Hi, I'd like us to make a small mains-powered filter that sits inside home aquariums of 20 to 60 litres. Pet shops keep asking for one that beginners can look after. It has to turn a 60-litre tank over about four times an hour, so 250 l/h with a clean filter medium. For small tanks it should turn down to 150 l/h or less, but never shut off completely. The owner also needs to aim the outflow near the surface, and neither setting may disturb the other. Children will force the flow control, so it must survive 0.5 N·m against its end.

It stays under water up to 30 °C, day and night, for three years, with only a rinse every few weeks. That means no tools, no more than 30 N to pull it open, and dirt you can see from outside. Give it at least 100 cm³ of filter medium, and intake openings no wider than 1.5 mm because of young fish. It must hold on plain glass inside any tank, whatever the rim looks like. Keep it within 180 mm high, 75 mm wide and 85 mm out from the glass, and under 300 g without the cord. Supply is 230 V, 50 Hz, 6 W at most, with 1.5 m of cord and an EN 50075 plug. It has to be safe 1 m down (IPX8) and pass EN 60335-2-55. People will let it run dry. It must survive that and start again by itself.

We're planning 100,000 a year at a factory cost of €4.50 or less. We have a toolroom, presses for metal and rubber, injection moulding, machining and an assembly hall. The usual suppliers are there for castings, electronics, coils, magnets, seals, cords, foam and finishing.

**Design reasoning**

## What the tank asks for

- **Flow.** The target is 250 l/h open and at most 150 l/h throttled, with no closed position.
- **Life.** At 3,000 rpm a year is 3,000 × 60 × 8,760 = 1.6 thousand million turns. Any rubbing shaft seal would be the first thing to fail.
- **Hanging load.** About 220 g of filter plus 170 g of water, lifted clear at a water change, is 0.39 × 9.81 ≈ 4 N.
- **Hands.** 0.5 N·m on the flow control, 30 N to open the filter.
- **Faults.** It will run dry, with mains inside and water outside.

## Pump on top, foam below

| Choice | Taken | Rejected, and why |
|---|---|---|
| Pump position | Above the medium, outlet near the surface | Below it: a 13 mm riser takes 133 mm² × 82.5 mm = 11 cm³ of foam and adds a joint to seal at each cleaning |
| Drive | Mains synchronous rotor in a closed well | Dry motor with a shaft seal: wear. Low-voltage motor: adaptor and electronics, against €4.50 |
| Flow control | Turning shutter at the outlet | Speed control: the mains frequency fixes the speed |
| Aim | Fan on a fixed nozzle, separate from the dial | Dial and fan in one: each flow change would spoil the aim |
| Fixing | Two suction cups | Hook over the rim: rims differ. One cup: the body can swing round it |

The foam measures 52.5 × 27.5 mm with 7 mm corners, about 1,400 mm². At that section 100 cm³ needs 71 mm of length, and I take 82.5 mm. The heights add up to 7.5 (cap) + 108 (canister) + 35.5 (housing) + 7.5 (lid) + 1.5 (dome) = 160 mm.

## A motor with no turning seal

The magnet is a two-pole ferrite ring, 12 × 16 mm. At 50 Hz two poles give 3,000 rpm. A rare-earth magnet could be smaller, but the cost aim decides for ferrite.

The well wall is 1.2 mm thick and clears the magnet by 0.34 to 0.57 mm over the draft. The pole faces stand at radius 8.05 mm, so the magnetic gap is 8.05 − 6 = 2.05 mm. Each face steps back to 8.45 mm over about 40° of its arc, which parks the magnet askew so that it gets torque at switch-on.

The U core carries two bobbins side by side. They are 26.3 mm across, and that sets the 31 mm body depth. Each coil has 5,000 turns of 0.063 mm wire and takes half the mains voltage. The core is 22 sheets of phosphated DC01. Electrical steel would lose less power, but the cost aim favours the plain grade.

Epoxy fills the stator room to 9.8 mm above the thermal fuse. The fuse opens at 70 °C and resets itself, so overheated coils cut out and start again unaided. It doesn't sense the sleeve rubbing on a dry shaft; that heat and wear must be measured before release.

The rotor may start either way, so the impeller has six straight radial blades. A 45° dog drives a 45° stop, leaving 270° of free travel, so the motor starts unloaded. Even if all 5 W reached the shaft, the torque would be 5 / 314 = 16 mN·m.

## Getting 250 l/h, and never zero

The impeller is 20 mm across, so its tip speed is π × 0.02 × 50 = 3.14 m/s. The shut-off head is about 0.6 × 3.14² / 9.81 = 0.60 m.

The valve is two 110° windows in the socket floor and two more in the shutter. Aligned, they pass 53 mm². Taking in series the 82 mm² that the pump's 13 mm eye leaves round the 8 mm impeller hub, the effective area is 44 mm². The flow is then 0.6 × 44 mm² × √(2 × 9.81 × 0.60) ≈ 325 l/h before the foam's loss and the pump's own drop in head as flow rises.

The dial turns 90°, less than the windows' 110°, so 17 mm² always stays open. That gives about 125 l/h.

The dial sits round the socket and one spoke joins it to the shutter. The spoke runs in a cut-out whose ends are the stops. At 0.5 N·m it bears with 0.5 / 0.0085 = 59 N on 1.1 × 2 mm of socket wall, or 27 MPa. A squeezed O-ring seals the shutter and holds the setting.

## Opening it with wet hands

- **Canister.** It pushes onto the head over two 0.5 mm side barbs. Legs reaching 18 mm down keep it from tilting. Clear SAN shows the dirt.
- **Intake.** Fifteen slots of 1.3 × 20.2 mm give about 390 mm². The foot flares 8 mm forward, so water spreads in front of the foam.
- **Cap.** It hooks on at the back and snaps at the front, with a thumb tab. Four ribs lift the foam, and two bumpers rest on the glass.
- **Pump cover.** It seals on an O-ring and locks with a 25° turn. Rotor, shaft and washers then draw out together.

The cups are 40 mm apart. With the centre of mass about 24 mm from the glass and the bumpers about 105 mm below, the pull on both cups together is 4 × 24 / 105 = 0.9 N.

## Pieces and how they are made

No screws are used. At 100,000 a year, moulds and a progressive die pay for themselves, and snaps and bonds serve the cost aim.

| Piece | Material | Process and what it asks |
|---|---|---|
| Motor housing | ABS V0 | Injection mould, two slides; outer detail must lie along their pull |
| Lid | ABS V0 | Two-plate mould; draft, no undercuts |
| Canister | SAN | Two cores meeting above the foot, side slides and pins; tapered bore |
| Bottom cap | ABS | Mould with two side pins; catch windows reached from outside |
| Impeller cover, nozzle | ABS | Moulds with slides; O-ring grooves open sideways |
| Regulator | Acetal | Same; spoke flush with the dial's back |
| Impeller | PP | Two-plate mould; drafted blades |
| Diffuser | PC | Polished split mould; small bead that strips off the core |
| Bobbin | PBT-GF30 V0 | Split mould; tunnel drafted both ways |
| Rotor sleeve | Acetal | Moulded through the magnet, then drilled |
| Lamination | DC01, phosphated | Stamped, locked into a pack by half-sheared pegs |
| Bush, suction cup | EPDM | Press cured; shapes that strip |
| Sponge | Open-cell foam | Cut from strip of one section |

Bought in: wire, solder pins, fuse, resin, ferrite ring, ground ceramic shaft 2.5 × 45 mm, nylon washers, three sizes of O-ring, grommet, and cord with moulded plug.

## Dry side first, then wet side

1. Pin and wind the bobbins, slide them on the core, and glue on the fuse.
2. Thread the cord through lid and grommet, and solder it on the bench.
3. Lower the stator over the well and pour the resin. Bond the lid on, so that it holds the cord upright during the cure.
4. Insert the rotor from below with its upper bush, then lock the cover, which holds the lower one.
5. Insert the regulator, bond the nozzle in front of it, and snap on the diffuser.
6. Hook in the cups. Fit cap and foam to the canister and push it on.
7. Test insulation and flow.

## Check against the brief

| Target | Verdict |
|---|---|
| 180 mm high | Met: 160 mm, without the cord |
| 75 mm wide | Met: 67.5 mm over fan and cup |
| 85 mm from the glass | Met: 73.6 mm, cups pressed flat |
| 300 g | Estimated 220 g with the plug; to be weighed |
| 100 cm³ of medium | Met: 116 cm³ as cut |
| Openings up to 1.5 mm | Met: 1.3 mm |
| 250 l/h open, 150 l/h or less throttled, never off | Calculated 325 and 125 l/h before losses in pump and foam; to be tested. The valve cannot close |
| Independent aim and flow | Met: separate pieces, parted by a fixed nozzle |
| 0.5 N·m on the control | 27 MPa at the stop; to be tested |
| 30 N to open, no tools | No tools needed; the force is to be tested |
| Visible dirt | Met: clear canister |
| Holding on any tank's glass | To be tested |
| 230 V, 50 Hz, 6 W | Rated 5 W; to be tested |
| Cord and plug | Met: 1.5 m, EN 50075 |
| IPX8 at 1 m, EN 60335-2-55, 30 °C water, dry running, three years with only a rinse every few weeks | Well wall 1.0 mm after moulding, if the allowances below hold; all to be tested, the rinse interval by the flow through dirty foam |
| €4.50 | Not costed; ferrite, DC01 and screwless assembly serve it |

The thin well helps the motor, but only 1.2 mm of ABS and as little as 0.2 mm of resin part the core from the water. The insulation test matters most there. EN 60335-1 asks for 1 mm of supplementary insulation, and a thin spot could shock a hand in the tank. I allow moulding 0.1 mm on the wall's size and 0.1 mm for a mould core off centre. A 1.0 mm wall could then end at 0.8 mm, while this one keeps 1.2 − 0.1 − 0.1 = 1.0 mm. The well's roof and the bush seat are as thick. The first mouldings must be cut open and measured to prove the allowance. It leaves nothing to spare, so any larger error calls for a thicker wall. The poles stand 0.2 mm further out for the thicker wall, at some cost in torque.

Trade-offs I accept:

- The canister's notch and catch windows are unsealed, so a little water bypasses the foam.
- The sleeve needs a drilling step.

Still open:

- The well has no vent, so air can linger at its top and leave the sleeve's upper end dry. Its wear there over three years must be worked out; too much calls for a sleeve material that runs dry.
- A dry O-ring could make the dial stiff. It needs silicone grease, which isn't in the assembly steps yet.

design.py (build123d, millimetres) builds the pieces and their assembly, and ends with product, the parts list, where each made piece names the folder of its shop programs. Its other words: bodies: what moves as one, the first standing still; joins: how the copies of a body hold; joints: a tree, each at 0 in the pose drawn; holds_by: the pair that keeps a setting, or hand, or load; stops: copies that meet at the end of a range; cables: drawn only; order: each copy with the way it comes from, and how far; show: about six seconds of the product at work; stands: false if it is held, hung or bolted down; mounted: what a wall, door or bench holds; comes_out: pulls right out; in_place: wound, tied or threaded where it sits; yearly: how many are made in a year; spec: the ratings, loads, sizes and flows of such a product; turn: leaves its place by turning. Part 1 of 2:

FILE: design.py
"""Internal aquarium filter: a potted 5 W synchronous pump on a sponge canister."""
from functools import cache
from math import cos, radians, sin, tan

from build123d import *


# Body
WIDTH, DEPTH, SIDE_R, CORNER_R = 56, 31, 40, 3
CAP_H, CANISTER_H, HOUSING_H, LID_H = 7.5, 108, 35.5, 7.5
WALL, RIB_T, DRAFT, PLAY, RUN = 1.6, 1.1, 0.8, 0.15, 0.2
MARK_DRAFT = 30  # flanks of ribs, panels and marks
ORING_CORD, ORING_GAP, GROOVE_W, LEAD_IN = 1.5, 1.2, 2, 0.4  # O-rings are squeezed 20%

# Catches; each: length, depth, ramp
HEAD_CATCH, CAP_CATCH, CAP_HOOK = (4, 0.5, 20), (6, 0.5, 35), (10, 0.5, 35)
HEAD_CATCH_Z, CATCH_ROOT, CATCH_LAND = -4, 0.5, 0.3

# Lid
LID_OVER, LID_EDGE_R, LID_DRAFT = 0.8, 2, 2
CORD_AT, OPENING_D, RIM_D, RIM_H, RIM_BLEND = (18.5, 6.5), 13, 15, 1, 1
DOME_AT, DOME_D, DOME_H = (8, -1), 13.5, 1.5
TONGUE_IN, TONGUE_H, GLUE = 0.6, 2.5, 0.1

# Housing; heights from its shoulder
PANEL_W, PANEL_Z, PANEL_ARC_R, PANEL_DEPTH = 45.5, (3, 31.5), 17, 0.3
SEAM_Z, SEAM_W = 34.2, 0.8
WEDGE_R, WEDGE_ANGLES, WEDGE_TIP, WEDGE_DEPTH = (12, 13.8), (67, 88), 0.5, 0.3
SPIGOT_H, CUP_X, CUP_Z = 10.5, 20, -5.5
GUIDE_H, GUIDE_W, GUIDE_PROUD, SPIGOT_CHAMFER = 18, (7, 14), 0.1, 0.8  # legs that keep the canister from tilting, left and right
CHAMBER_R, CHAMBER_H, SEAT_R, SEAT_Z = 10.9, 8.5, 13, -14
BAYONET_AT, BAYONET_TURN, POST_ANGLE, LEDGE_ANGLE, BAYONET_PLAY = 75, 25, 22, 22, 0.1
WELL_R, WELL_H, WELL_WALL = 6.65, 25, 1.2  # insulation: moulding must leave 1.0
NEST_T, NEST_H, NEST_PLAY, NEST_DRAFT = 1.2, 4, 0.1, 5  # ribs that centre the core round the well
EAR_W, EAR_T, EAR_Y, KEYHOLE_L, KEYHOLE_W = 10, 3, 21, 5.5, 4

# Outlet; lengths forward from the floor of the socket
OUTLET_X, OUTLET_Z = -14, -4.5
PORT_T, PORT_R, PORT_H, PORT_ANGLE = 1.2, (1.1, 5.4), 7.8, 110  # wider than the dial turns, so the least flow is not nil
SOCKET_R, SOCKET_BORE_R, SOCKET_MOUTH_R, SOCKET_L, SOCKET_FLOOR = 9.1, 7.6, 7.9, 9.3, 1.1
ORING_D, ORING_Z = 12.5, 2.15  # O-ring 12.5 x 1.5
DIAL_R, DIAL_Z, DIAL_T, DIAL_NOTCHES, NOTCH_R, DIAL_TURN = 11, 4, 5, 36, 0.5, 90
DIAL_BORE_R, POINTER_R, SPOKE_ANGLE, SPOKE_T, LEVER_R, LEVER_W = 9.2, 11.6, 30, 2, 15, 2.4
NOZZLE_R, NOZZLE_BORE_R, NOZZLE_END = 6.4, 5.2, 26
FAN_RING_D, FAN_GROOVE_R, LIP_R, BELL_BEAD = 16, 8.1, 9, 0.15  # O-ring 16 x 1.5
BELL_R, NECK_R, NECK_Z = 11, 8, (13.5, 18.5)
FAN_W, FAN_WALL, FAN_DROOP = 40, 1.5, 2.5
FAN_ROWS = [(14, 8.2, 8.2), (19, 8.6, 8.5), (24, 10, 8.5), (28.5, 12, 7.8), (33, 16, 5.2), (37.5, 23, 1.8)]  # length, half width, crown
FAN_ROOM = [(14, 6.8, 6.8), (19, 7.1, 7), (24, 8.4, 7), (28.5, 10.2, 6), (33, 12.4, 3.2), (37.5, 14, -0.6)]

# Canister and cap; heights from the seam between them
COLLAR_IN, BODY_IN = 0.2, (0.7, 0.4)
FOOT_REACH, FOOT_Z, KNEE_R = 8, (15, 24.5), 7
SCOOP_R, SCOOP_DEPTH = 14.5, 5
SLOTS, SLOT_W, SLOT_PITCH, SLOT_Z = 15, 1.3, 2.65, 4.3
WINDOW_IN, WINDOW_Z, FRONT_RIBS, FRONT_RIB_W = 0.75, (25.5, 96.5), 3, 2
CAP_WALL, CAP_EDGE_R, TAB_T = 1.25, 1.5, 1.4
TAB_RIBS, TAB_RIB_W, TAB_RIB_H = [(0.8, 17), (2.4, 13), (4, 6)], 0.9, 0.4  # each: from the front edge, length
SKIRT_H, SKIRT_T, WAIST_Z, BORE_DRAFT = 4, 1, 27, 0.6
SPONGE_Z, SPONGE_H = 4, 82.5
SPONGE_W, SPONGE_D, SPONGE_R = 52.5, 27.5, 7  # free size, a little over the bore
CAP_RIBS, CAP_RIB_PITCH, CAP_RIB_L = 4, 11, 22
BUMPER_PITCH, BUMPER_H = 28, 5.5

# Motor and pump; heights from the housing's shoulder
MAGNET_D, MAGNET_L, MAGNET_BORE, MAGNET_FLAT, MAGNET_Z = 12, 16, 5.6, 2.4, 14
SHEETS, SHEET_T, STACK_PLAY = 22, 0.61, 1.3  # the play takes strip 0.04 over size
PEG_D, PEG_H, PEG_GRIP, PEG_X = 2, 0.25, 0.02, -2
LEG_Y, LEG_W, YOKE_X, POLE_L, POLE_R, POLE_STEP_ANGLE = 6.65, 5.5, 17, 7, (8.05, 8.45), 70
BOBBIN_L, BOBBIN_W, BOBBIN_H, BOBBIN_WALL, CHEEK_T = 20.5, 13, 22, 0.95, 1
BLOCK, PIN_D, PIN_L, PIN_PITCH, PIN_GRIP = (3, 12, 3.2), 1.2, 6.5, 4, 0.005
FUSE_BODY, FUSE_LEAD_D, FUSE_LEAD_L, FUSE_PITCH = (15, 5.4, 2.4), 1.2, 2, 2.5
RESIN_Z, SHEATH_Z, CORD_D, CORD_BEND_R = 37, 28, 5.5, 22  # cord H03VV-F 2 x 0.75
GROMMET_RIM_D, GROMMET_RIM_T, GROMMET_TAIL_D, GROMMET_DIP, GROMMET_GRIP = 15, 1.2, 8.5, 2, 0.1
SHAFT_D, SHAFT_L, SHAFT_Z, SHAFT_CHAMFER = 2.5, 45, -16, 0.4
BUSH_D, BUSH_H, BUSH_FLOOR, BUSH_BORE, BUSH_RIBS, BUSH_RIB_R = 6, 6, 1, 2.3, 6, 0.5
BUSH_MOUTH_D, BUSH_MOUTH_H, BUSH_SEAT_D, BUSH_PROUD = 5, 2, 6.5, 0.6
WASHER_D, WASHER_BORE, WASHER_T, END_PLAY = 6, 2.42, 0.5, 0.4
SLEEVE_BORE, STEM_D, FLANGE_D, FLANGE_T, DOG_H, DOG_ANGLE = 2.6, 4.8, 9, 1.2, 2.3, 45
BARB, BARB_H, BARB_ANGLE, SLIT_W, SLIT_H = 0.35, 1.6, 60, 1, 8
IMPELLER_D, BLADES, BLADE_T, BLADE_GAP, HUB_D = 20, 6, 1.1, 1, 8
EYE_D, FINS, FIN_R, COVER_BORE_R, LUG_ANGLE = 13, 3, 9.6, 8.6, 60
GRIP_R, GRIP_BEAD, GRIP_GAP, GRIP_AT = 10.2, 1, 15, 120
COVER_RING_D, COVER_RING_Z = 19.5, -10.7  # O-ring 19.5 x 1.5

# Suction cup and plug
CUP_D = 27
CUP_H, CUP_LIP, CUP_CROWN, CUP_HUB_D, CUP_HUB_H = 6.5, 0.8, 3, 9, 1.3
STUD_D, STUD_HEAD_D, STUD_HEAD_H = 4.4, 6.5, 2
PLUG_W, PLUG_T, PLUG_L, PRONG_D, PRONG_L, PRONG_PITCH = 35.3, 13.7, 36, 4, 19, 18.6  # EN 50075
PLUG_Y = 75

# Worked out
SLOPE = tan(radians(DRAFT))
HEAD_Z = CAP_H + CANISTER_H
SPIGOT_R = DEPTH / 2 - WALL - PLAY
ROTOR_X = DEPTH / 2 - WIDTH / 2  # the centre of the spigot's left end
EAR_FOOT = CUP_Z - KEYHOLE_L - EAR_W / 2
OUTLET = Plane((OUTLET_X, -CHAMBER_R - PORT_T, OUTLET_Z), x_dir=(1, 0, 0), z_dir=(0, -1, 0))
FACE_Z = DEPTH / 2 - CHAMBER_R - PORT_T  # the housing's front, along the outlet
GROOVE_R, BELL_BORE_R = SOCKET_BORE_R - ORING_GAP, FAN_GROOVE_R + ORING_GAP
CUTOUT_Z, PLUG_Z, FAN_RING_Z = DIAL_Z - RUN, DIAL_Z + SPOKE_T + PLAY, (SOCKET_L + NECK_Z[0]) / 2
POINTER_AT, SPOKE_FROM = 90 - DIAL_TURN / 2, 270 - SPOKE_ANGLE / 2  # at full flow
LUG_Z, GRIP_Z = SEAT_Z - WALL, SPONGE_Z + SPONGE_H - CANISTER_H
GLASS_Y = EAR_Y + CUP_CROWN  # with the cups pressed flat
SCOOP_Y = -DEPTH / 2 - FOOT_REACH + SCOOP_DEPTH - SCOOP_R
COLLAR_SIDES = [Rot(Z=side * 90) * Pos(0, WIDTH / 2 - WALL - RUN / 2, HEAD_CATCH_Z) for side in (1, -1)]
CAP_FRONT, CAP_BACK = Pos(0, SCOOP_Y + SCOOP_R + CAP_WALL, -TAB_T) * Rot(Z=180), Pos(0, DEPTH / 2 - CAP_WALL, -TAB_T)
STACK_H = SHEETS * SHEET_T
STACK_Z = MAGNET_Z - STACK_H / 2
CORE_X, CORE_W = (ROTOR_X - POLE_L, YOKE_X + LEG_W), 2 * LEG_Y + LEG_W
PEGS = [(PEG_X, -LEG_Y), (PEG_X, LEG_Y), (YOKE_X + LEG_W / 2, 0)]
TUNNEL = [size + BOBBIN_L * SLOPE for size in (LEG_W + 2 * PLAY, STACK_H + STACK_PLAY)]
TUBE = [size + 2 * BOBBIN_WALL for size in TUNNEL]
PIN_X, PIN_Z = BOBBIN_L / 2, BOBBIN_H / 2 - BLOCK[2] / 2
BUSH_Z = (SHAFT_Z - BUSH_FLOOR, SHAFT_Z + SHAFT_L + BUSH_FLOOR)
SLEEVE_Z = (BUSH_Z[0] + BUSH_H + WASHER_T + END_PLAY, BUSH_Z[1] - BUSH_H - WASHER_T - END_PLAY)
FLANGE_Z = MAGNET_Z - MAGNET_L / 2 - FLANGE_T
HUB_Z = (SLEEVE_Z[0] + BARB_H + RUN, FLANGE_Z - DOG_H - RUN)
COILS = [Pos(YOKE_X - BOBBIN_L / 2, side * LEG_Y, MAGNET_Z) for side in (-1, 1)]
PINS = [coil * Pos(PIN_X, side * PIN_PITCH, PIN_Z) for coil in COILS for side in (-1, 1)] + [COILS[1] * Pos(PIN_X, 0, PIN_Z)]
FUSE = COILS[0] * Pos(Z=BOBBIN_H / 2 - RUN + FUSE_BODY[2] / 2) * Rot(Z=180)
CEILING_Z = HOUSING_H + LID_H - WALL
ON_FLOOR = (Align.CENTER, Align.CENTER, Align.MIN)
STANDING, HANGING, RIGHTWARD = (Align.CENTER, Align.MIN), (Align.CENTER, Align.MAX), (Align.MIN, Align.CENTER)


# Shared outlines and features

def level(z):
    return Plane.XY.offset(z)


def plan(inset, reach=0):
    """The body's outline, moved in by inset, its front drawn forward by reach."""
    with BuildSketch() as outline:
        with Locations((0, -reach / 2)):
            Rectangle(2 * WIDTH, DEPTH + reach - 2 * inset)
        for side in (1, -1):
            with Locations(Location((side * (SIDE_R - WIDTH / 2), 0), 90)):
                Circle(SIDE_R - inset, mode=Mode.INTERSECT)
        fillet(outline.vertices(), CORNER_R - inset)
    return outline.sketch


def sector(radii, start, angle):
    """Part of a ring, anticlockwise from start."""
    with BuildSketch() as ring:
        with BuildLine():
            inner, outer = (CenterArc((0, 0), r, start, angle) for r in radii)
            Line(inner @ 0, outer @ 0)
            Line(inner @ 1, outer @ 1)
        make_face()
    return ring.sketch


def ports():
    """The two windows of the flow valve, alike in socket and regulator."""
    with BuildSketch() as windows:
        add([sector(PORT_R, side - PORT_ANGLE / 2, PORT_ANGLE) for side in (0, 180)])
        Rectangle(2 * SOCKET_R, PORT_H, mode=Mode.INTERSECT)
    return windows.sketch


def catch(length, depth, ramp, hook=False):
    """A barb in a wall that begins at y = 0, under a window's edge at z = 0. It has a ramp each way, or as a hook a square ledge."""
    run = 1 / tan(radians(ramp))
    crest, foot = -depth * run, -(2 * depth + CATCH_ROOT) * run - CATCH_LAND
    top = [(depth, -RUN), (-CATCH_ROOT, -RUN)] if hook else [(depth, crest), (-CATCH_ROOT, CATCH_ROOT * run)]
    with BuildPart() as barb:
        with BuildSketch(Plane.YZ):
            Polygon((-CATCH_ROOT, foot), (depth, crest - CATCH_LAND), *top, align=None)
        extrude(amount=length / 2, both=True)
    return barb.part


def catch_window(length, depth, ramp, reach=2 * WALL):
    """The opening that takes such a barb."""
    height = 2 * depth / tan(radians(ramp)) + CATCH_LAND + RUN
    with BuildPart() as window:
        with Locations((0, -CATCH_ROOT, 0)):
            Box(length + 4 * PLAY, reach, height, align=(Align.CENTER, Align.MIN, Align.MAX))
    return window.part


@cache
def make_oring(bore=ORING_D):
    with BuildPart() as oring:
        Torus((bore + ORING_CORD) / 2, ORING_CORD / 2)
    return oring.part


# Head

def dome(wall=0):
    """The low dome of the lid, or with wall the hollow under it."""
    radius = (DOME_D ** 2 / 4 + DOME_H ** 2) / (2 * DOME_H)
    with BuildPart() as ball:
        with Locations((*DOME_AT, LID_H + DOME_H - radius)):
            Sphere(radius - wall)
        split(bisect_by=level(LID_H - wall - WALL / 4))
    return ball.part


def make_lid():
    with BuildPart() as lid:
        with BuildSketch():
            add(plan(-LID_OVER))
        extrude(amount=LID_H, taper=LID_DRAFT)
        fillet(lid.edges().group_by(Axis.Z)[-1], LID_EDGE_R)
        with BuildSketch(Plane.XZ.shift_origin((CORD_AT[0], 0, 0)).offset(-CORD_AT[1])):  # rim round the cord's opening
            with BuildLine():
                foot, top = (RIM_D / 2 + RIM_BLEND, LID_H - RUN), (RIM_D / 2 - RUN, LID_H + RIM_H)
                Polyline(top, (0, top[1]), (0, LID_H - WALL), (foot[0] + RUN, LID_H - WALL), foot)
                RadiusArc(foot, top, 3 * RIM_BLEND)
            make_face()
        revolve(axis=Axis((*CORD_AT, 0), (0, 0, 1)))
        add(dome())
        with BuildSketch():
            add(plan(TONGUE_IN - GLUE))
        extrude(amount=LID_H - WALL, taper=DRAFT, mode=Mode.SUBTRACT)
        fillet(lid.edges(Select.LAST).group_by(Axis.Z)[-1], WALL / 3)
        add(dome(WALL), mode=Mode.SUBTRACT)
        with Locations((*CORD_AT, LID_H + RIM_H)):
            Hole(OPENING_D / 2)
    return lid.part


@cache
def stator_room():
    """The dry room of the housing, round the well and the ribs that carry and centre the core."""
    top = HOUSING_H + TONGUE_H
    with BuildPart() as room:
        with BuildSketch(level(top)):
            add(plan(WALL))
        extrude(amount=WALL - top, taper=DRAFT)
        fillet(room.edges().group_by(Axis.Z)[0], WALL / 4)
        with BuildSketch(level(WALL)):
            with Locations((ROTOR_X, 0), (YOKE_X + LEG_W / 2, 0)):
                Rectangle(NEST_T, DEPTH)
            with Locations((CORE_X[0] - LEG_W / 2, -LEG_Y), (CORE_X[0] - LEG_W / 2, LEG_Y), (CORE_X[1] + LEG_W / 4, 0)):
                Rectangle(1.5 * LEG_W, NEST_T)
        extrude(amount=STACK_Z + NEST_H - WALL, taper=BORE_DRAFT, mode=Mode.SUBTRACT)
        with BuildSketch(level(STACK_Z)):
            with Locations((sum(CORE_X) / 2, 0)):
                Rectangle(CORE_X[1] - CORE_X[0] + 2 * NEST_PLAY, CORE_W + 2 * NEST_PLAY)
        extrude(amount=NEST_H, taper=-NEST_DRAFT)
        with BuildSketch(level(WALL)):
            with Locations((ROTOR_X, 0)):
                Circle(WELL_R + WELL_WALL - WALL * SLOPE)
        extrude(amount=WELL_H + WELL_WALL - WALL, taper=DRAFT, mode=Mode.SUBTRACT)
        with BuildSketch(level(WELL_H)):
            with Locations((ROTOR_X, 0)):
                Circle(BUSH_SEAT_D / 2 + WELL_WALL + (BUSH_Z[1] - WELL_H) * SLOPE)
        extrude(amount=BUSH_Z[1] + WELL_WALL - WELL_H, taper=DRAFT, mode=Mode.SUBTRACT)
        with BuildSketch(OUTLET.offset(-PORT_T)):
            Circle(SOCKET_R)
        extrude(amount=FACE_Z + PORT_T, mode=Mode.SUBTRACT)
    return room.part


def chamber_r(z):
    return CHAMBER_R - z * SLOPE


@cache
def wet_rooms():
    """Cover seat, pump chamber, rotor well and bush seat, and the coring of the spigot beside them."""
    with BuildPart() as rooms:
        with BuildSketch(Plane.XZ.shift_origin((ROTOR_X, 0, 0))):
            mouth, throat = chamber_r(SEAT_Z) + LEAD_IN, SEAT_Z + 3 * LEAD_IN
            Polygon((0, 0), (0, -GUIDE_H), (chamber_r(-GUIDE_H) + LEAD_IN, -GUIDE_H), (mouth, SEAT_Z), (chamber_r(throat), throat),
                    (CHAMBER_R, 0), align=None)
        revolve(axis=Axis((ROTOR_X, 0, 0), (0, 0, 1)))
        fillet(rooms.edges().group_by(Axis.Z)[-1], WALL / 4)
        with Locations((ROTOR_X, 0, 0)):
            Cone(WELL_R, WELL_R - WELL_H * SLOPE, WELL_H, align=ON_FLOOR)
            Cylinder(BUSH_SEAT_D / 2, BUSH_Z[1], align=ON_FLOOR)
        with BuildSketch(level(-GUIDE_H)) as coring:
            SlotCenterToCenter(-2 * ROTOR_X, 2 * (SPIGOT_R - WALL))
            with Locations((ROTOR_X, 0)):
                Circle(SPIGOT_R, mode=Mode.SUBTRACT)
            fillet(coring.vertices().group_by(Axis.X)[0], 0.6)
        extrude(amount=GUIDE_H, taper=BORE_DRAFT)
    return rooms.part


def spigot(height, proud=0):
    """It follows the taper of the canister's bore; a chamfer leads it in."""
    with BuildPart() as plug:
        with BuildSketch():
            SlotCenterToCenter(-2 * ROTOR_X, 2 * (SPIGOT_R + proud))
        extrude(amount=-height, taper=BORE_DRAFT)
        chamfer(plug.edges().group_by(Axis.Z)[0], SPIGOT_CHAMFER)
    return plug.part


def guide_legs():
    with BuildPart() as legs:
        with BuildSketch(level(WALL - SPIGOT_H)):
            for side, width in zip((-1, 1), GUIDE_W):
                with Locations((side * WIDTH / 2, 0)):
                    Rectangle(SPIGOT_R, width)
        extrude(amount=-GUIDE_H, taper=DRAFT)
        add(spigot(GUIDE_H, GUIDE_PROUD), mode=Mode.INTERSECT)
    return legs.part


def cover_seat():
    """The mouth of the pump chamber, with two bayonet hooks: a ledge under each lug of the cover, and a post that stops it."""
    top, ring = SPIGOT_CHAMFER - SPIGOT_H, (CHAMBER_R, SPIGOT_R)
    with BuildPart() as seat:
        with BuildSketch(level(top)):
            Circle(SEAT_R)
        extrude(amount=-GUIDE_H - top, taper=DRAFT)
        with BuildSketch(level(SEAT_Z)):
            add([sector(ring, side + BAYONET_AT + LEDGE_ANGLE, 180 - LEDGE_ANGLE - POST_ANGLE) for side in (0, 180)])
        extrude(amount=-GUIDE_H - SEAT_Z, taper=-DRAFT, mode=Mode.SUBTRACT)
        with BuildSketch(level(SEAT_Z)):
            add([sector(ring, side + BAYONET_AT, LUG_ANGLE) for side in (0, 180)])
        extrude(amount=-WALL - BAYONET_PLAY, mode=Mode.SUBTRACT)
    return Pos(X=ROTOR_X) * seat.part


def mouth_r(z):
    return SOCKET_MOUTH_R + (z - CUTOUT_Z) * SLOPE


def socket_bore():
    """The O-ring passes the wide mouth and its cut-out freely, and a cone leads it into the bore."""
    with BuildPart() as bore:
        with BuildSketch(Plane.XZ):
            Polygon((0, 0), (SOCKET_BORE_R, 0), (SOCKET_BORE_R, CUTOUT_Z - LEAD_IN), (SOCKET_MOUTH_R, CUTOUT_Z),
                    (mouth_r(SOCKET_L), SOCKET_L), (0, SOCKET_L), align=None)
        revolve()
        with BuildSketch(level(CUTOUT_Z)):  # the dial's spoke swings in this cut-out, and its ends are the stops
            add(sector((GROOVE_R, DIAL_R), SPOKE_FROM, DIAL_TURN + SPOKE_ANGLE))
        extrude(amount=SOCKET_L - CUTOUT_Z, taper=-DRAFT)
    return OUTLET * bore.part


def ear_gap():
    """The room in front of the ears, for the canister's collar and the heads of the studs."""
    with BuildPart() as gap:
        with BuildSketch(Plane.YZ):
            Polygon((0, 0), (0, EAR_FOOT), (EAR_Y - EAR_T - EAR_FOOT * SLOPE, EAR_FOOT), (EAR_Y - EAR_T, 0), align=None)
        extrude(amount=WIDTH / 2, both=True)
    return gap.part


def scale_wedge():
    """The mark that widens toward full flow."""
    wide, thin = (Vector(cos(radians(a)), sin(radians(a))) for a in WEDGE_ANGLES)
    inner, outer = WEDGE_R
    with BuildSketch() as wedge:
        with BuildLine():
            RadiusArc(thin * inner, wide * inner, inner)
            Line(wide * inner, wide * outer)
            RadiusArc(wide * outer, thin * (inner + WEDGE_TIP), -outer)
            Line(thin * (inner + WEDGE_TIP), thin * inner)
        make_face()
    return wedge.sketch

def make_housing():
    ears, behind_ports = [(side * CUP_X, CUP_Z) for side in (1, -1)], OUTLET.offset(-PORT_R[1])
    with BuildPart() as housing:
        # keyhole ears for the suction cups
        with BuildSketch(Plane.XZ.offset(CORNER_R - DEPTH / 2)) as outline:
            with Locations(*((x, EAR_FOOT) for x, _ in ears)):
                Rectangle(EAR_W, EAR_T - EAR_FOOT, align=STANDING)
            fillet(outline.vertices().group_by(Axis.Y)[0], EAR_W / 2 - 1)
        extrude(amount=DEPTH / 2 - CORNER_R - EAR_Y, taper=DRAFT)
        add(ear_gap(), mode=Mode.SUBTRACT)
        with BuildSketch(Plane.XZ.offset(-EAR_Y)):
            with Locations(*((x, z - KEYHOLE_L) for x, z in ears)):
                Circle(STUD_HEAD_D / 2)
                SlotCenterPoint((0, KEYHOLE_L / 2), (0, KEYHOLE_L), KEYHOLE_W)
        extrude(amount=EAR_T, mode=Mode.SUBTRACT)
        # shell, seam and tongue for the lid, spigot for the canister, seat for the cover
        with BuildSketch():
            add(plan(0))
        extrude(amount=HOUSING_H)
        with BuildSketch(level(SEAM_Z)):
            add(plan(-LID_OVER))
            add(plan(PANEL_DEPTH), mode=Mode.SUBTRACT)
        extrude(amount=SEAM_W, mode=Mode.SUBTRACT)
        with BuildSketch(level(HOUSING_H)):
            add(plan(TONGUE_IN))
        extrude(amount=TONGUE_H, taper=DRAFT)
        add([spigot(SPIGOT_H), guide_legs(), cover_seat()])
        with Locations(*COLLAR_SIDES):
            add(catch(*HEAD_CATCH))
        # outlet socket; its square shoulders fill the canister's notch
        with BuildSketch(behind_ports):
            Rectangle(2 * SOCKET_R + PLAY, -OUTLET_Z, align=STANDING)
        extrude(amount=PORT_R[1] + FACE_Z - COLLAR_IN)
        with BuildSketch(OUTLET.offset(-SOCKET_FLOOR)):
            Circle(SOCKET_R)
        extrude(amount=SOCKET_L + SOCKET_FLOOR, taper=DRAFT)
        with BuildSketch(behind_ports):
            with Locations((0, -OUTLET_Z)):
                Rectangle(2 * SOCKET_R + PLAY, SPIGOT_H, align=HANGING)
        extrude(amount=PORT_R[1] - SOCKET_FLOOR, taper=DRAFT)
        # rooms, bore and ports
        add([stator_room(), wet_rooms(), socket_bore()], mode=Mode.SUBTRACT)
        with BuildSketch(OUTLET):
            add(ports())
        extrude(amount=-PORT_R[1], mode=Mode.SUBTRACT)
        # label panel and flow scale
        with BuildSketch(Plane.XZ.offset(DEPTH / 2)) as panel:
            with Locations((0, PANEL_Z[0])):
                Rectangle(PANEL_W, PANEL_Z[1] - PANEL_Z[0], align=STANDING)
            with Locations((OUTLET_X, OUTLET_Z)):
                Circle(PANEL_ARC_R, mode=Mode.SUBTRACT)
            fillet(panel.vertices(), 0.6)
        extrude(amount=-PANEL_DEPTH, taper=MARK_DRAFT, mode=Mode.SUBTRACT)
        with BuildSketch(OUTLET.offset(FACE_Z)):
            add(scale_wedge())
        extrude(amount=-WEDGE_DEPTH, taper=MARK_DRAFT, mode=Mode.SUBTRACT)
    return housing.part


def grip_gap():
    """The room between the cover's two finger grips, through which the water comes."""
    with BuildPart() as gap:
        with BuildSketch(level(LUG_Z)):
            Rectangle(GRIP_GAP, DEPTH)
        extrude(amount=GRIP_Z - LUG_Z, taper=-DRAFT)
    return gap.part


def make_cover():
    """Floor of the pump chamber: a plug with an O-ring, two bayonet lugs and two beaded grips; z = 0 is the housing's shoulder."""
    plug, under, hub_top = chamber_r(-CHAMBER_H) - PLAY, -CHAMBER_H - WALL, BUSH_Z[0] + BUSH_H - BUSH_PROUD
    bead, bead_top = GRIP_R + GRIP_BEAD, GRIP_Z + GRIP_BEAD
    with BuildPart() as cover:
        with BuildSketch(Plane.XZ):
            Polygon((0, under), (COVER_BORE_R, under), (COVER_BORE_R + (under - GRIP_Z) * SLOPE, GRIP_Z), (bead, GRIP_Z), (bead, bead_top),
                    (GRIP_R, bead_top + GRIP_BEAD / 2), (GRIP_R, LUG_Z), (bead, LUG_Z), (bead, SEAT_Z), (plug, SEAT_Z),
                    (plug, -CHAMBER_H - LEAD_IN), (plug - LEAD_IN, -CHAMBER_H), (0, -CHAMBER_H), align=None)
            with Locations((chamber_r(COVER_RING_Z) - ORING_GAP, COVER_RING_Z)):
                Rectangle(ORING_GAP, GROOVE_W, align=RIGHTWARD, mode=Mode.SUBTRACT)
        revolve()
        add(grip_gap(), mode=Mode.SUBTRACT)
        with BuildSketch(level(SEAT_Z)):
            add([sector((GRIP_R, SEAT_R - RUN), side + BAYONET_AT - GRIP_AT, LUG_ANGLE) for side in (0, 180)])
        extrude(amount=LUG_Z - SEAT_Z)
        with BuildSketch(level(under)):  # fins carry the hub, back the grips and keep the sponge off the eye
            with PolarLocations(BUSH_SEAT_D / 2, FINS, start_angle=270):
                Rectangle(FIN_R - BUSH_SEAT_D / 2, WALL, align=RIGHTWARD)
        extrude(amount=GRIP_Z - under, taper=DRAFT)
        with Locations((0, 0, hub_top)):
            Cylinder(EYE_D / 2, CHAMBER_H, align=ON_FLOOR, mode=Mode.SUBTRACT)
        with BuildSketch(level(hub_top)):
            Circle(BUSH_SEAT_D / 2 + RIB_T)
        extrude(amount=BUSH_Z[0] - RIB_T - hub_top, taper=DRAFT)
        with Locations((0, 0, BUSH_Z[0])):
            Cylinder(BUSH_SEAT_D / 2, BUSH_H, align=ON_FLOOR, mode=Mode.SUBTRACT)
    return cover.part


# Stator

def core_plan():
    """U core; each pole face is stepped, so that the magnet parks askew and starts."""
    left, right = CORE_X
    with BuildSketch() as core:
        with Locations((left, 0)):
            Rectangle(right - left, CORE_W, align=RIGHTWARD)
            fillet(core.vertices(), 1.5)
            Rectangle(YOKE_X - left, CORE_W - 2 * LEG_W, align=RIGHTWARD, mode=Mode.SUBTRACT)
        with Locations((ROTOR_X, 0)):
            Circle(POLE_R[0], mode=Mode.SUBTRACT)
            add([sector((WELL_R, POLE_R[1]), start, POLE_STEP_ANGLE) for start in (0, 180)], mode=Mode.SUBTRACT)
    return core.sketch


@cache
def make_lamination():
    """Three half-sheared pegs lock it into the pits of the next, so the core leaves the die as one pack."""
    with BuildPart() as lamination:
        with BuildSketch():
            add(core_plan())
        extrude(amount=SHEET_T)
        with Locations(*PEGS):
            Cylinder(PEG_D / 2, SHEET_T + PEG_H, align=ON_FLOOR)
            Cylinder((PEG_D - PEG_GRIP) / 2, PEG_H, align=ON_FLOOR, mode=Mode.SUBTRACT)
    return lamination.part


def bobbin_tunnel():
    with BuildPart() as tunnel:
        with BuildSketch(Plane.YZ.offset(-BOBBIN_L / 2)):
            Rectangle(*TUNNEL)
        extrude(amount=BOBBIN_L / 2, taper=DRAFT)
        mirror(about=Plane.YZ)
    return tunnel.part


@cache
def bobbin_blank():
    end, inner = BOBBIN_L / 2, BOBBIN_L / 2 - CHEEK_T
    rim = inner + BOBBIN_W / 2 * SLOPE
    with BuildPart() as bobbin:
        with BuildSketch():
            Polygon((end, -BOBBIN_W / 2), (end, BOBBIN_W / 2), (rim, BOBBIN_W / 2), (inner, 0), (rim, -BOBBIN_W / 2), align=None)
            mirror(about=Plane.YZ)
        extrude(amount=BOBBIN_H / 2, both=True)
        with BuildSketch(Plane.XZ):
            Rectangle(BOBBIN_L - CHEEK_T, TUBE[1])
        extrude(amount=TUBE[0] / 2, both=True, taper=DRAFT)
        with Locations((PIN_X + BLOCK[0] / 2, 0, PIN_Z)):
            Box(*BLOCK)
    return bobbin.part


@cache
def make_bobbin():
    with BuildPart() as bobbin:
        add(bobbin_blank())
        add(bobbin_tunnel(), mode=Mode.SUBTRACT)
        with BuildSketch(Plane.YZ.offset(PIN_X)):
            with Locations(*((side * PIN_PITCH, PIN_Z) for side in (-1, 0, 1))):
                Circle(PIN_D / 2 - PIN_GRIP)
        extrude(amount=BLOCK[0], mode=Mode.SUBTRACT)
    return bobbin.part


@cache
def make_winding():
    with BuildPart() as winding:
        with BuildSketch(Plane.YZ):
            RectangleRounded(BOBBIN_W - 2 * RUN, BOBBIN_H - 2 * RUN, 2.5)
            Rectangle(*TUBE, mode=Mode.SUBTRACT)
        extrude(amount=BOBBIN_L / 2 - CHEEK_T, both=True)
    return winding.part


@cache
def make_pin():  # its knurl, which bites 0.1 into the bobbin, is left out
    with BuildPart() as pin:
        with BuildSketch(Plane.YZ):
            Circle(PIN_D / 2)
        extrude(amount=PIN_L)
    return pin.part


@cache
def make_fuse():
    """A bimetal in an insulating case, with the roots of its two leads."""
    with BuildPart() as fuse:
        Box(*FUSE_BODY)
        with BuildSketch(Plane.YZ.offset(FUSE_BODY[0] / 2)):
            with GridLocations(FUSE_PITCH, 0, 2, 1):
                Circle(FUSE_LEAD_D / 2)
        extrude(amount=FUSE_LEAD_L)
    return fuse.part


def make_grommet():
    """It grips the cord, shuts the lid's opening and dips into the resin; z = 0 is the lid's ceiling."""
    bore, neck, rim, tail = CORD_D / 2 - GROMMET_GRIP, OPENING_D / 2 + GROMMET_GRIP, GROMMET_RIM_D / 2, GROMMET_TAIL_D / 2
    foot = RESIN_Z - GROMMET_DIP - CEILING_Z
    with BuildPart() as grommet:
        with BuildSketch(Plane.XZ) as section:
            Polygon((bore, foot), (tail, foot), (tail, -GROMMET_RIM_T), (rim, -GROMMET_RIM_T), (rim, 0), (neck, 0), (neck, WALL),
                    (neck - LEAD_IN, WALL + LEAD_IN), (bore, WALL + LEAD_IN), align=None)
            fillet(section.vertices().sort_by_distance((bore, WALL))[0], WALL)
        revolve()
    return grommet.part


def make_potting():
    with BuildPart() as potting:
        add(stator_room())
        split(bisect_by=level(RESIN_Z), keep=Keep.BOTTOM)
        with BuildSketch(level(STACK_Z)):
            add(core_plan())
        extrude(amount=STACK_H, mode=Mode.SUBTRACT)
        add(Pos(Z=STACK_Z + STACK_H - SHEET_T) * make_lamination(), mode=Mode.SUBTRACT)
        with Locations(*COILS):
            add(bobbin_blank(), mode=Mode.SUBTRACT)
            add(make_winding(), mode=Mode.SUBTRACT)
            Box(BOBBIN_L - CHEEK_T, *TUBE, mode=Mode.SUBTRACT)
        with Locations(*PINS):
            add(make_pin(), mode=Mode.SUBTRACT)
        add(FUSE * make_fuse(), mode=Mode.SUBTRACT)
        with Locations((*CORD_AT, RESIN_Z)):
            CounterBoreHole(CORD_D / 2, GROMMET_TAIL_D / 2, GROMMET_DIP, RESIN_Z - SHEATH_Z)
    return potting.part


# Rotor

@cache
def make_magnet():
    with BuildPart() as magnet:
        with BuildSketch():
            Circle(MAGNET_D / 2)
            Circle(MAGNET_BORE / 2, mode=Mode.SUBTRACT)
            with Locations((MAGNET_FLAT, 0)):  # the flat carries the torque
                Rectangle(1, MAGNET_BORE, align=(Align.MIN, Align.CENTER))
        extrude(amount=MAGNET_L / 2, both=True)
    return magnet.part


def sleeve_blank():
    """As moulded through the magnet, whose middle is z = 0."""
    foot, seat, top = (z - MAGNET_Z for z in (SLEEVE_Z[0], FLANGE_Z, SLEEVE_Z[1]))
    stem, flange, barb = STEM_D / 2, FLANGE_D / 2, STEM_D / 2 + PLAY + BARB
    with BuildPart() as sleeve:
        with BuildSketch(Plane.XZ):
            Polygon((0, foot), (stem, foot), (barb, foot + 0.75 * BARB_H), (barb, foot + BARB_H), (stem, foot + BARB_H),
                    (stem, seat), (flange, seat), (flange, top), (0, top), align=None)
        revolve()
        add(make_magnet(), mode=Mode.SUBTRACT)
        with BuildSketch(level(seat)):  # drive dog
            add(sector((SLEEVE_BORE / 2, HUB_D / 2 - RUN), -DOG_ANGLE / 2, DOG_ANGLE))
        extrude(amount=-DOG_H)
        with BuildSketch(level(foot)):  # two barbs are left, and the slit lets them pass the impeller
            add([sector((stem, flange), side + BARB_ANGLE / 2, 180 - BARB_ANGLE) for side in (0, 180)])
        extrude(amount=BARB_H, mode=Mode.SUBTRACT)
        with Locations((0, 0, foot)):
            Box(SLIT_W, FLANGE_D, SLIT_H, align=ON_FLOOR, mode=Mode.SUBTRACT)
    return sleeve.part


def make_sleeve():
    with BuildPart() as sleeve:
        add(sleeve_blank())
        Hole(SLEEVE_BORE / 2)
    return sleeve.part


def make_impeller():
    """Radial blades, which pump either way round; z = 0 is the housing's shoulder."""
    (foot, top), bore = HUB_Z, STEM_D / 2 + PLAY
    with BuildPart() as impeller:
        with BuildSketch(level(foot)):
            Circle(HUB_D / 2)
        extrude(amount=top - foot, taper=DRAFT)
        with BuildSketch(level(BLADE_GAP - CHAMBER_H)):
            with PolarLocations(IMPELLER_D / 4, BLADES):
                Rectangle(IMPELLER_D / 2, BLADE_T)
        extrude(amount=CHAMBER_H - 2 * BLADE_GAP, taper=DRAFT)
        with BuildSketch(level(top)):  # the stop that the dog meets
            add(sector((bore, HUB_D / 2 - RUN), DOG_ANGLE / 2, DOG_ANGLE))
        extrude(amount=DOG_H)
        with Locations((0, 0, foot)):
            Cone(bore, bore + (FLANGE_Z - foot) * SLOPE, FLANGE_Z - foot, align=ON_FLOOR, mode=Mode.SUBTRACT)
    return impeller.part


@cache
def make_bush():
    """Only its ribs touch the seat, so the rubber has room and does not swell against the rotor."""
    with BuildPart() as bush:
        with BuildSketch():
            Circle(BUSH_D / 2)
            with PolarLocations(BUSH_D / 2, BUSH_RIBS):
                Circle(BUSH_RIB_R)
        extrude(amount=BUSH_H)
        Cone(BUSH_D / 2 + RUN / 2, BUSH_D / 2 + BUSH_H / 2, BUSH_H, align=ON_FLOOR, mode=Mode.INTERSECT)  # lead-in
        with Locations((0, 0, BUSH_H)):
            Hole(BUSH_BORE / 2, BUSH_H - BUSH_FLOOR)
        with Locations((0, 0, BUSH_H - BUSH_MOUTH_H)):  # a funnel catches the shaft when the magnet leans on the well
            Cone(BUSH_BORE / 2, BUSH_MOUTH_D / 2, BUSH_MOUTH_H, align=ON_FLOOR, mode=Mode.SUBTRACT)
    return bush.part


def make_shaft():
    with BuildPart() as shaft:
        Cylinder(SHAFT_D / 2, SHAFT_L, align=ON_FLOOR)
        chamfer(shaft.edges().filter_by(GeomType.CIRCLE), SHAFT_CHAMFER)
    return shaft.part


@cache
def make_washer():
    """Tight on the shaft, so that rotor, shaft and washers come out as one."""
    with BuildPart() as washer:
        Cylinder(WASHER_D / 2, WASHER_T, align=ON_FLOOR)
        Hole(WASHER_BORE / 2)
    return washer.part


# Outlet, along z from the floor of the socket

def nozzle_r(z):
    return NOZZLE_R + (NOZZLE_END - z) * SLOPE


def dial():
    with BuildPart() as ring:
        with Locations((0, 0, DIAL_Z)):
            Cone(DIAL_R, DIAL_R - DIAL_T * SLOPE, DIAL_T, align=ON_FLOOR)
            with PolarLocations(DIAL_R + NOTCH_R / 5, DIAL_NOTCHES):
                Cone(NOTCH_R, NOTCH_R + DIAL_T * SLOPE, DIAL_T, align=ON_FLOOR, mode=Mode.SUBTRACT)
        with BuildSketch(level(DIAL_Z)):  # pointer, and a thumb lever under the fan
            for reach, angle in ((POINTER_R, POINTER_AT), (LEVER_R, SPOKE_FROM + SPOKE_ANGLE / 2)):
                with PolarLocations(reach / 2, 1, angle):
                    SlotOverall(reach, LEVER_W)
        extrude(amount=DIAL_T, taper=DRAFT)
        with Locations((0, 0, DIAL_Z)):
            Cone(DIAL_BORE_R, DIAL_BORE_R + DIAL_T * SLOPE, DIAL_T, align=ON_FLOOR, mode=Mode.SUBTRACT)
    return ring.part


def make_regulator():
    """A shutter that turns inside the socket and a dial round it, joined by one spoke; drawn at full flow."""
    tail, end, bore = SOCKET_BORE_R - PLAY, DIAL_Z + SPOKE_T, PORT_R[1] + PLAY / 3
    (back, front), shutter = (ORING_Z - GROOVE_W / 2, ORING_Z + GROOVE_W / 2), PLAY + PORT_T
    with BuildPart() as regulator:
        with BuildSketch(Plane.XZ):  # shutter and sleeve
            Polygon((0, PLAY), (tail, PLAY), (tail, back), (GROOVE_R, back), (GROOVE_R, front), (tail, front), (tail, end),
                    (bore + (end - shutter) * SLOPE, end), (bore, shutter), (0, shutter), align=None)
        revolve()
        with BuildSketch():
            add(ports())
        extrude(amount=shutter, mode=Mode.SUBTRACT)
        add(dial())
        with BuildSketch(level(DIAL_Z)):  # spoke
            add(sector((GROOVE_R, DIAL_BORE_R + LEAD_IN), SPOKE_FROM, SPOKE_ANGLE))
        extrude(amount=SPOKE_T)
    return regulator.part


def make_nozzle():
    """It stands still, so the fan keeps its aim when the dial turns."""
    # its plug is bonded into the socket and shuts the regulator in, and its head has a groove for the diffuser's O-ring
    (back, front), root = (FAN_RING_Z - GROOVE_W / 2, FAN_RING_Z + GROOVE_W / 2), NECK_Z[0]
    plug, funnel = [(mouth_r(z) - GLUE / 2, z) for z in (PLUG_Z, SOCKET_L)], FAN_GROOVE_R - WALL
    with BuildPart() as nozzle:
        with BuildSketch(Plane.XZ):
            Polygon(*plug, (LIP_R, SOCKET_L), (LIP_R, back), (FAN_GROOVE_R, back), (FAN_GROOVE_R, front), (LIP_R, front), (LIP_R, root),
                    (nozzle_r(root), root), (NOZZLE_R, NOZZLE_END), (NOZZLE_BORE_R + (NOZZLE_END - root) * SLOPE, NOZZLE_END),
                    (NOZZLE_BORE_R, root), (funnel, back), (funnel + (back - PLUG_Z) * SLOPE, PLUG_Z), align=None)
        revolve()
    return nozzle.part


def fan_edge(z):
    """Height of the fan's open underside."""
    return -(z - FAN_ROWS[0][0]) * tan(radians(FAN_DROOP))


def fan(rows):
    with BuildPart() as arch:
        for z, half, crown in rows:
            with BuildSketch(level(z)):
                with Locations((0, fan_edge(z))):
                    Ellipse(half, crown - fan_edge(z))
        loft()
    return arch.part


def neck_bore():
    with BuildPart() as bore:
        with Locations((0, 0, NECK_Z[0])):
            Cone(*(nozzle_r(z) + PLAY for z in NECK_Z), NECK_Z[1] - NECK_Z[0], align=ON_FLOOR)
    return bore.part

def make_diffuser():
    """A bell whose bead snaps over an O-ring, a neck that rides on the nozzle, and a fan that is open underneath."""
    (root, end), bead, shoulder = NECK_Z, BELL_BORE_R - BELL_BEAD, NECK_Z[0] + FAN_WALL
    seat = [(BELL_BORE_R - (z - FAN_RING_Z) * SLOPE, z) for z in (root - RUN, SOCKET_L + 3 * LEAD_IN)]
    mouth = [(bead, SOCKET_L + 2 * LEAD_IN), (bead, SOCKET_L + LEAD_IN), (bead + LEAD_IN, SOCKET_L)]
    with BuildPart() as diffuser:
        add(fan(FAN_ROWS))
        add(fan(FAN_ROOM).split(level(end)), mode=Mode.SUBTRACT)
        split(bisect_by=Plane((0, 0, FAN_ROWS[0][0]), z_dir=(0, cos(radians(FAN_DROOP)), sin(radians(FAN_DROOP)))))
        Box(FAN_W, FAN_W, 2 * FAN_W, mode=Mode.INTERSECT)  # a land at each tip
        with BuildSketch(Plane.XZ) as bell:
            Polygon((0, root), (LIP_R, root), *seat, *mouth, (BELL_R, SOCKET_L), (BELL_R, shoulder - LEAD_IN),
                    (NECK_R, shoulder + RUN), (NECK_R, end - 0.3), (NOZZLE_R, end), (0, end), align=None)
            fillet(bell.vertices().group_by(Axis.X)[-1].sort_by(Axis.Y)[-1], 2)
        revolve()
        add(neck_bore(), mode=Mode.SUBTRACT)
    return diffuser.part


# Canister

def trunk(heights, insets, drop=0):
    """The canister between two heights, with its flared foot and finger scoop; drop lowers the flare for the inside."""
    (low, high), (in_low, in_high) = heights, insets
    knee, crease = (z - drop for z in FOOT_Z)

    def half(z):
        return DEPTH / 2 - in_low - (in_high - in_low) * (z - low) / (high - low)

    with BuildPart() as body:
        with BuildSketch(Plane.YZ) as side:
            Polygon((half(low), low), (half(high), high), (-half(high), high), (-half(crease), crease),
                    (-half(knee) - FOOT_REACH, knee), (-half(low) - FOOT_REACH, low), align=None)
            fillet(side.vertices().sort_by_distance((-DEPTH / 2 - FOOT_REACH, knee))[0], KNEE_R - in_low)
            fillet(side.vertices().sort_by_distance((-DEPTH / 2, crease))[0], 1 + in_low)
        extrude(amount=WIDTH, both=True)
        for way in (1, -1):
            with Locations(Location((way * (SIDE_R - WIDTH / 2), 0, low), 90)):
                Cone(SIDE_R - in_low, SIDE_R - in_high, high - low, align=ON_FLOOR, mode=Mode.INTERSECT)
        fillet([edge for edge in body.edges() if edge.bounding_box().size.Z > 0.1], CORNER_R - in_low)
        with Locations((0, SCOOP_Y, low)):
            Cone(SCOOP_R + in_low, SCOOP_R + in_high, high - low, align=ON_FLOOR, mode=Mode.SUBTRACT)
    return body.part


@cache
def upper_room():
    with BuildPart() as room:
        with BuildSketch(level(CANISTER_H)):
            add(plan(WALL))
        extrude(amount=WAIST_Z - CANISTER_H, taper=BORE_DRAFT)
    return room.part


@cache
def lower_room():
    mouth = CAP_WALL + PLAY + SKIRT_T
    return trunk((-SKIRT_H, WAIST_Z), (mouth, mouth + (WAIST_Z + SKIRT_H) * tan(radians(BORE_DRAFT))), drop=0.6)


def cap_plan(inset):
    with BuildSketch() as outline:
        add(plan(inset, FOOT_REACH))
        with Locations((0, SCOOP_Y)):
            Circle(SCOOP_R + inset, mode=Mode.SUBTRACT)
    return outline.sketch


def make_canister():
    collar_z, window = CANISTER_H - SPIGOT_H, Plane.XZ.offset(DEPTH / 2 - WINDOW_IN)
    with BuildPart() as canister:
        add(trunk((0, collar_z), BODY_IN))
        with BuildSketch(level(collar_z)):
            add(plan(COLLAR_IN))
        extrude(amount=SPIGOT_H)
        with BuildSketch():  # skirt for the cap
            add(cap_plan(CAP_WALL + PLAY))
        extrude(amount=-SKIRT_H)
        add([CAP_FRONT * catch(*CAP_CATCH), CAP_BACK * catch(*CAP_HOOK, hook=True)])
        with BuildSketch(window):  # ribs in line with every fifth slot; they stand in a sunk field, not inside the wall
            with Locations((0, WINDOW_Z[0])):
                RectangleRounded(PANEL_W - WALL, WINDOW_Z[1] - WINDOW_Z[0], 0.6, align=STANDING)
        extrude(amount=WINDOW_IN, taper=-MARK_DRAFT, mode=Mode.SUBTRACT)
        with BuildSketch(window):
            with Locations((0, sum(WINDOW_Z) / 2)):
                with GridLocations(SLOTS / FRONT_RIBS * SLOT_PITCH, 0, FRONT_RIBS, 1):
                    Rectangle(FRONT_RIB_W, WINDOW_Z[1] - WINDOW_Z[0] + 1.5)
        extrude(amount=WINDOW_IN, taper=MARK_DRAFT)
        add([upper_room(), lower_room()], mode=Mode.SUBTRACT)
        add([Pos(Z=CANISTER_H) * side * catch_window(*HEAD_CATCH) for side in COLLAR_SIDES], mode=Mode.SUBTRACT)
        with BuildSketch(Plane.XZ):
            with Locations((0, (SLOT_Z + FOOT_Z[1]) / 2)):
                with GridLocations(SLOT_PITCH, 0, SLOTS, 1):
                    SlotOverall(FOOT_Z[1] - SLOT_Z, SLOT_W, rotation=90)
            with Locations((OUTLET_X, CANISTER_H + OUTLET_Z + SOCKET_R)):  # notch for the outlet
                SlotCenterToCenter(2 * SOCKET_R, 2 * (SOCKET_R + PLAY), rotation=90)
        extrude(amount=DEPTH, mode=Mode.SUBTRACT)
    return canister.part


def cap_room():
    with BuildPart() as room:
        with BuildSketch():
            add(cap_plan(CAP_WALL))
        extrude(amount=WALL - CAP_H, taper=DRAFT)
    return room.part


def make_cap():
    """z = 0 is its rim. It hooks on at the back, and the thumb tab frees the front."""
    front = -DEPTH / 2 - FOOT_REACH
    with BuildPart() as cap:
        with BuildSketch() as outline:
            add(cap_plan(0))
            fillet(outline.vertices().sort_by_distance((0, front))[:2], CORNER_R)
        extrude(amount=-CAP_H, taper=DRAFT)
        fillet(cap.edges().group_by(Axis.Z)[0], CAP_EDGE_R)
        with BuildSketch():  # thumb tab over the scoop
            with Locations((0, front)):
                Rectangle(2 * SCOOP_R, 2 * SCOOP_DEPTH, align=STANDING)
        extrude(amount=-TAB_T, taper=DRAFT)
        with BuildSketch():
            for back, length in TAB_RIBS:
                with Locations((0, front + back)):
                    SlotOverall(length, TAB_RIB_W)
        extrude(amount=TAB_RIB_H, taper=MARK_DRAFT)
        with BuildSketch():  # bumpers meet the glass and keep the filter upright
            with Locations((0, GLASS_Y / 2)):
                with GridLocations(BUMPER_PITCH, 0, 2, 1):
                    SlotOverall(GLASS_Y, WALL, rotation=90)
        extrude(amount=-BUMPER_H, taper=DRAFT)
        add([cap_room(), CAP_FRONT * catch_window(*CAP_CATCH), CAP_BACK * catch_window(*CAP_HOOK)], mode=Mode.SUBTRACT)
        with BuildSketch(level(WALL - CAP_H)):  # ribs that lift the sponge
            with GridLocations(CAP_RIB_PITCH, 0, CAP_RIBS, 1):
                Rectangle(CAP_WALL, CAP_RIB_L)
        extrude(amount=CAP_H - WALL + SPONGE_Z, taper=DRAFT)
    return cap.part


def make_sponge():  # its pores are left out
    with BuildPart() as sponge:
        with BuildSketch():
            RectangleRounded(SPONGE_W, SPONGE_D, SPONGE_R)
        extrude(amount=SPONGE_H)
    return sponge.part


@cache
def make_cup():
    """Along z from the back of its ear."""
    lip, hub, stud, head, end = CUP_D / 2, CUP_HUB_D / 2, STUD_D / 2, STUD_HEAD_D / 2, -EAR_T - STUD_HEAD_H
    with BuildPart() as cup:
        with BuildSketch(Plane.XZ):
            with BuildLine():
                Polyline((0, CUP_CROWN), (0, end), (stud, end), (head, -EAR_T - CUP_LIP), (head, -EAR_T), (stud, -EAR_T),
                         (stud, 0), (hub, 0), (hub, CUP_HUB_H))
                RadiusArc((hub, CUP_HUB_H), (lip, CUP_H - CUP_LIP), -CUP_D)
                Polyline((lip, CUP_H - CUP_LIP), (lip, CUP_H), (lip - CUP_LIP / 2, CUP_H))
                TangentArc((0, CUP_CROWN), (lip - CUP_LIP / 2, CUP_H), tangent=(1, 0))
            make_face()
        revolve()
    return cup.part


def make_plug():  # its brass pins are drawn parallel and in one with the body
    with BuildPart() as plug:
        with BuildSketch(Plane.XZ):
            RectangleRounded(2 * CORD_D, 1.8 * CORD_D, 3)
        with BuildSketch(Plane.XZ.offset(-PLUG_L / 2)):
            RectangleRounded(PLUG_W - 3, PLUG_T - 1, 5)
        loft()
        with BuildSketch(Plane.XZ.offset(-PLUG_L / 2)) as face:
            Rectangle(PLUG_W, PLUG_T)
            chamfer(face.vertices(), PLUG_T / 3)
        extrude(amount=-PLUG_L / 2)
        with BuildSketch(Plane.XZ.offset(-PLUG_L)):
            with GridLocations(PRONG_PITCH, 0, 2, 1):
                Circle(PRONG_D / 2)
        extrude(amount=-PRONG_L)
    return plug.part


if __name__ == "__main__":
    seam, head = Pos(Z=CAP_H), Pos(Z=HEAD_Z)
    rotor, outlet = head * Pos(X=ROTOR_X), head * OUTLET.location
    assembly = Compound(children=[
        head * make_housing(),  # Motor housing-1
        head * Pos(Z=HOUSING_H) * make_lid(),  # Lid-1
        *[head * Pos(Z=STACK_Z + i * SHEET_T) * make_lamination() for i in range(SHEETS)],  # Lamination
        *[head * coil * make_bobbin() for coil in COILS],  # Bobbin
        *[head * coil * make_winding() for coil in COILS],  # Winding
        *[head * pin * make_pin() for pin in PINS],  # Terminal pin
        head * FUSE * make_fuse(),  # Thermal fuse-1
        head * Pos(*CORD_AT, CEILING_Z) * make_grommet(),  # Grommet-1
        head * make_potting(),  # Potting-1
        rotor * Pos(Z=BUSH_Z[0]) * make_bush(),  # Bush-1
        rotor * Pos(Z=BUSH_Z[1]) * Rot(X=180) * make_bush(),  # Bush-2
        rotor * Pos(Z=SHAFT_Z) * make_shaft(),  # Shaft-1
        rotor * Pos(Z=BUSH_Z[0] + BUSH_H) * make_washer(),  # Thrust washer-1
        rotor * Pos(Z=BUSH_Z[1] - BUSH_H - WASHER_T) * make_washer(),  # Thrust washer-2
        rotor * Pos(Z=MAGNET_Z) * make_magnet(),  # Magnet-1
        rotor * Pos(Z=MAGNET_Z) * make_sleeve(),  # Rotor sleeve-1
        rotor * make_impeller(),  # Impeller-1
        rotor * Rot(Z=GRIP_AT) * make_cover(),  # Impeller cover-1
        rotor * Pos(Z=COVER_RING_Z) * make_oring(COVER_RING_D),  # Cover O-ring-1
        outlet * make_regulator(),  # Regulator-1
        outlet * Pos(Z=ORING_Z) * make_oring(),  # O-ring-1
        outlet * make_nozzle(),  # Nozzle-1
        outlet * Pos(Z=FAN_RING_Z) * make_oring(FAN_RING_D),  # Diffuser O-ring-1
        outlet * make_diffuser(),  # Diffuser-1
        seam * make_canister(),  # Canister-1
        seam * make_cap(),  # Bottom cap-1
        seam * Pos(Z=SPONGE_Z) * make_sponge(),  # Sponge-1
        *[head * Pos(side * CUP_X, EAR_Y, CUP_Z) * Rot(X=-90) * make_cup() for side in (-1, 1)],  # Suction cup
        Pos(0, PLUG_Y, PLUG_T / 2) * make_plug(),  # Plug-1
    ])

LAMINATIONS = [f"Lamination-{i + 1}" for i in range(SHEETS)]
TERMINALS = [f"Terminal pin-{i + 1}" for i in range(len(PINS))]
PINS_OF = {1: TERMINALS[:2], 2: TERMINALS[2:]}  # by bobbin; the fifth pin ties the live core to the fuse
ROTOR_AT = [ROTOR_X, 0, HEAD_Z]
OUTLET_AT = [OUTLET_X, OUTLET.origin.Y, HEAD_Z + OUTLET_Z]
UP, DOWN, FRONT, BACK, LEFT, RIGHT = [0, 0, 1], [0, 0, -1], [0, -1, 0], [0, 1, 0], [-1, 0, 0], [1, 0, 0]
CORD_END, CORD_RUN = [*CORD_AT, HEAD_Z + SHEATH_Z], CORD_AT[1] + 2 * CORD_BEND_R
CORD_TOP, WIRE_Z = HEAD_Z + HOUSING_H + LID_H + CORD_D, HEAD_Z + SHEATH_Z + 2


def on_pin(number, out):
    """A point on top of a terminal pin, out from the face of its block."""
    return list(PINS[number - 1].position + (BLOCK[0] + out, 0, HEAD_Z + PIN_D / 2))


def on_winding(number):
    """Where the wire from a terminal pin enters its winding."""
    return [YOKE_X - 2 * CHEEK_T, PINS[number - 1].position.Y, HEAD_Z + MAGNET_Z + BOBBIN_H / 2 - RUN]


def on_fuse(side):
    """Where one of the fuse's leads runs on from its root."""
    return list(FUSE.position + (-FUSE_BODY[0] / 2 - FUSE_LEAD_L, side * FUSE_PITCH / 2, HEAD_Z))


def wire(d, finish, *points):
    return {"d": d, "finish": finish, "through": [["frame", at, way] for at, way in points]}


product = {
    "name": "Internal aquarium filter",
    "yearly": 100000,
    "pieces": {
        "Motor housing": {"folder": "motor_housing", "material": "ABS V0", "finish": "#14161a plastic"},
        "Lid": {"folder": "lid", "material": "ABS V0", "finish": "#46505e plastic"},
        "Lamination": {"folder": "lamination", "material": "steel DC01", "finish": "phosphated steel"},
        "Bobbin": {"folder": "bobbin", "material": "PBT-GF30 V0", "finish": "white plastic"},
        "Rotor sleeve": {"folder": "rotor_sleeve", "material": "acetal (POM)", "finish": "white plastic"},
        "Impeller": {"folder": "impeller", "material": "PP", "finish": "dark grey plastic"},
        "Impeller cover": {"folder": "impeller_cover", "material": "ABS", "finish": "#14161a plastic"},
        "Bush": {"folder": "bush", "material": "rubber EPDM", "finish": "black rubber"},
        "Regulator": {"folder": "regulator", "material": "acetal (POM)", "finish": "#1c2030 plastic"},
        "Nozzle": {"folder": "nozzle", "material": "ABS", "finish": "#1c2030 plastic"},
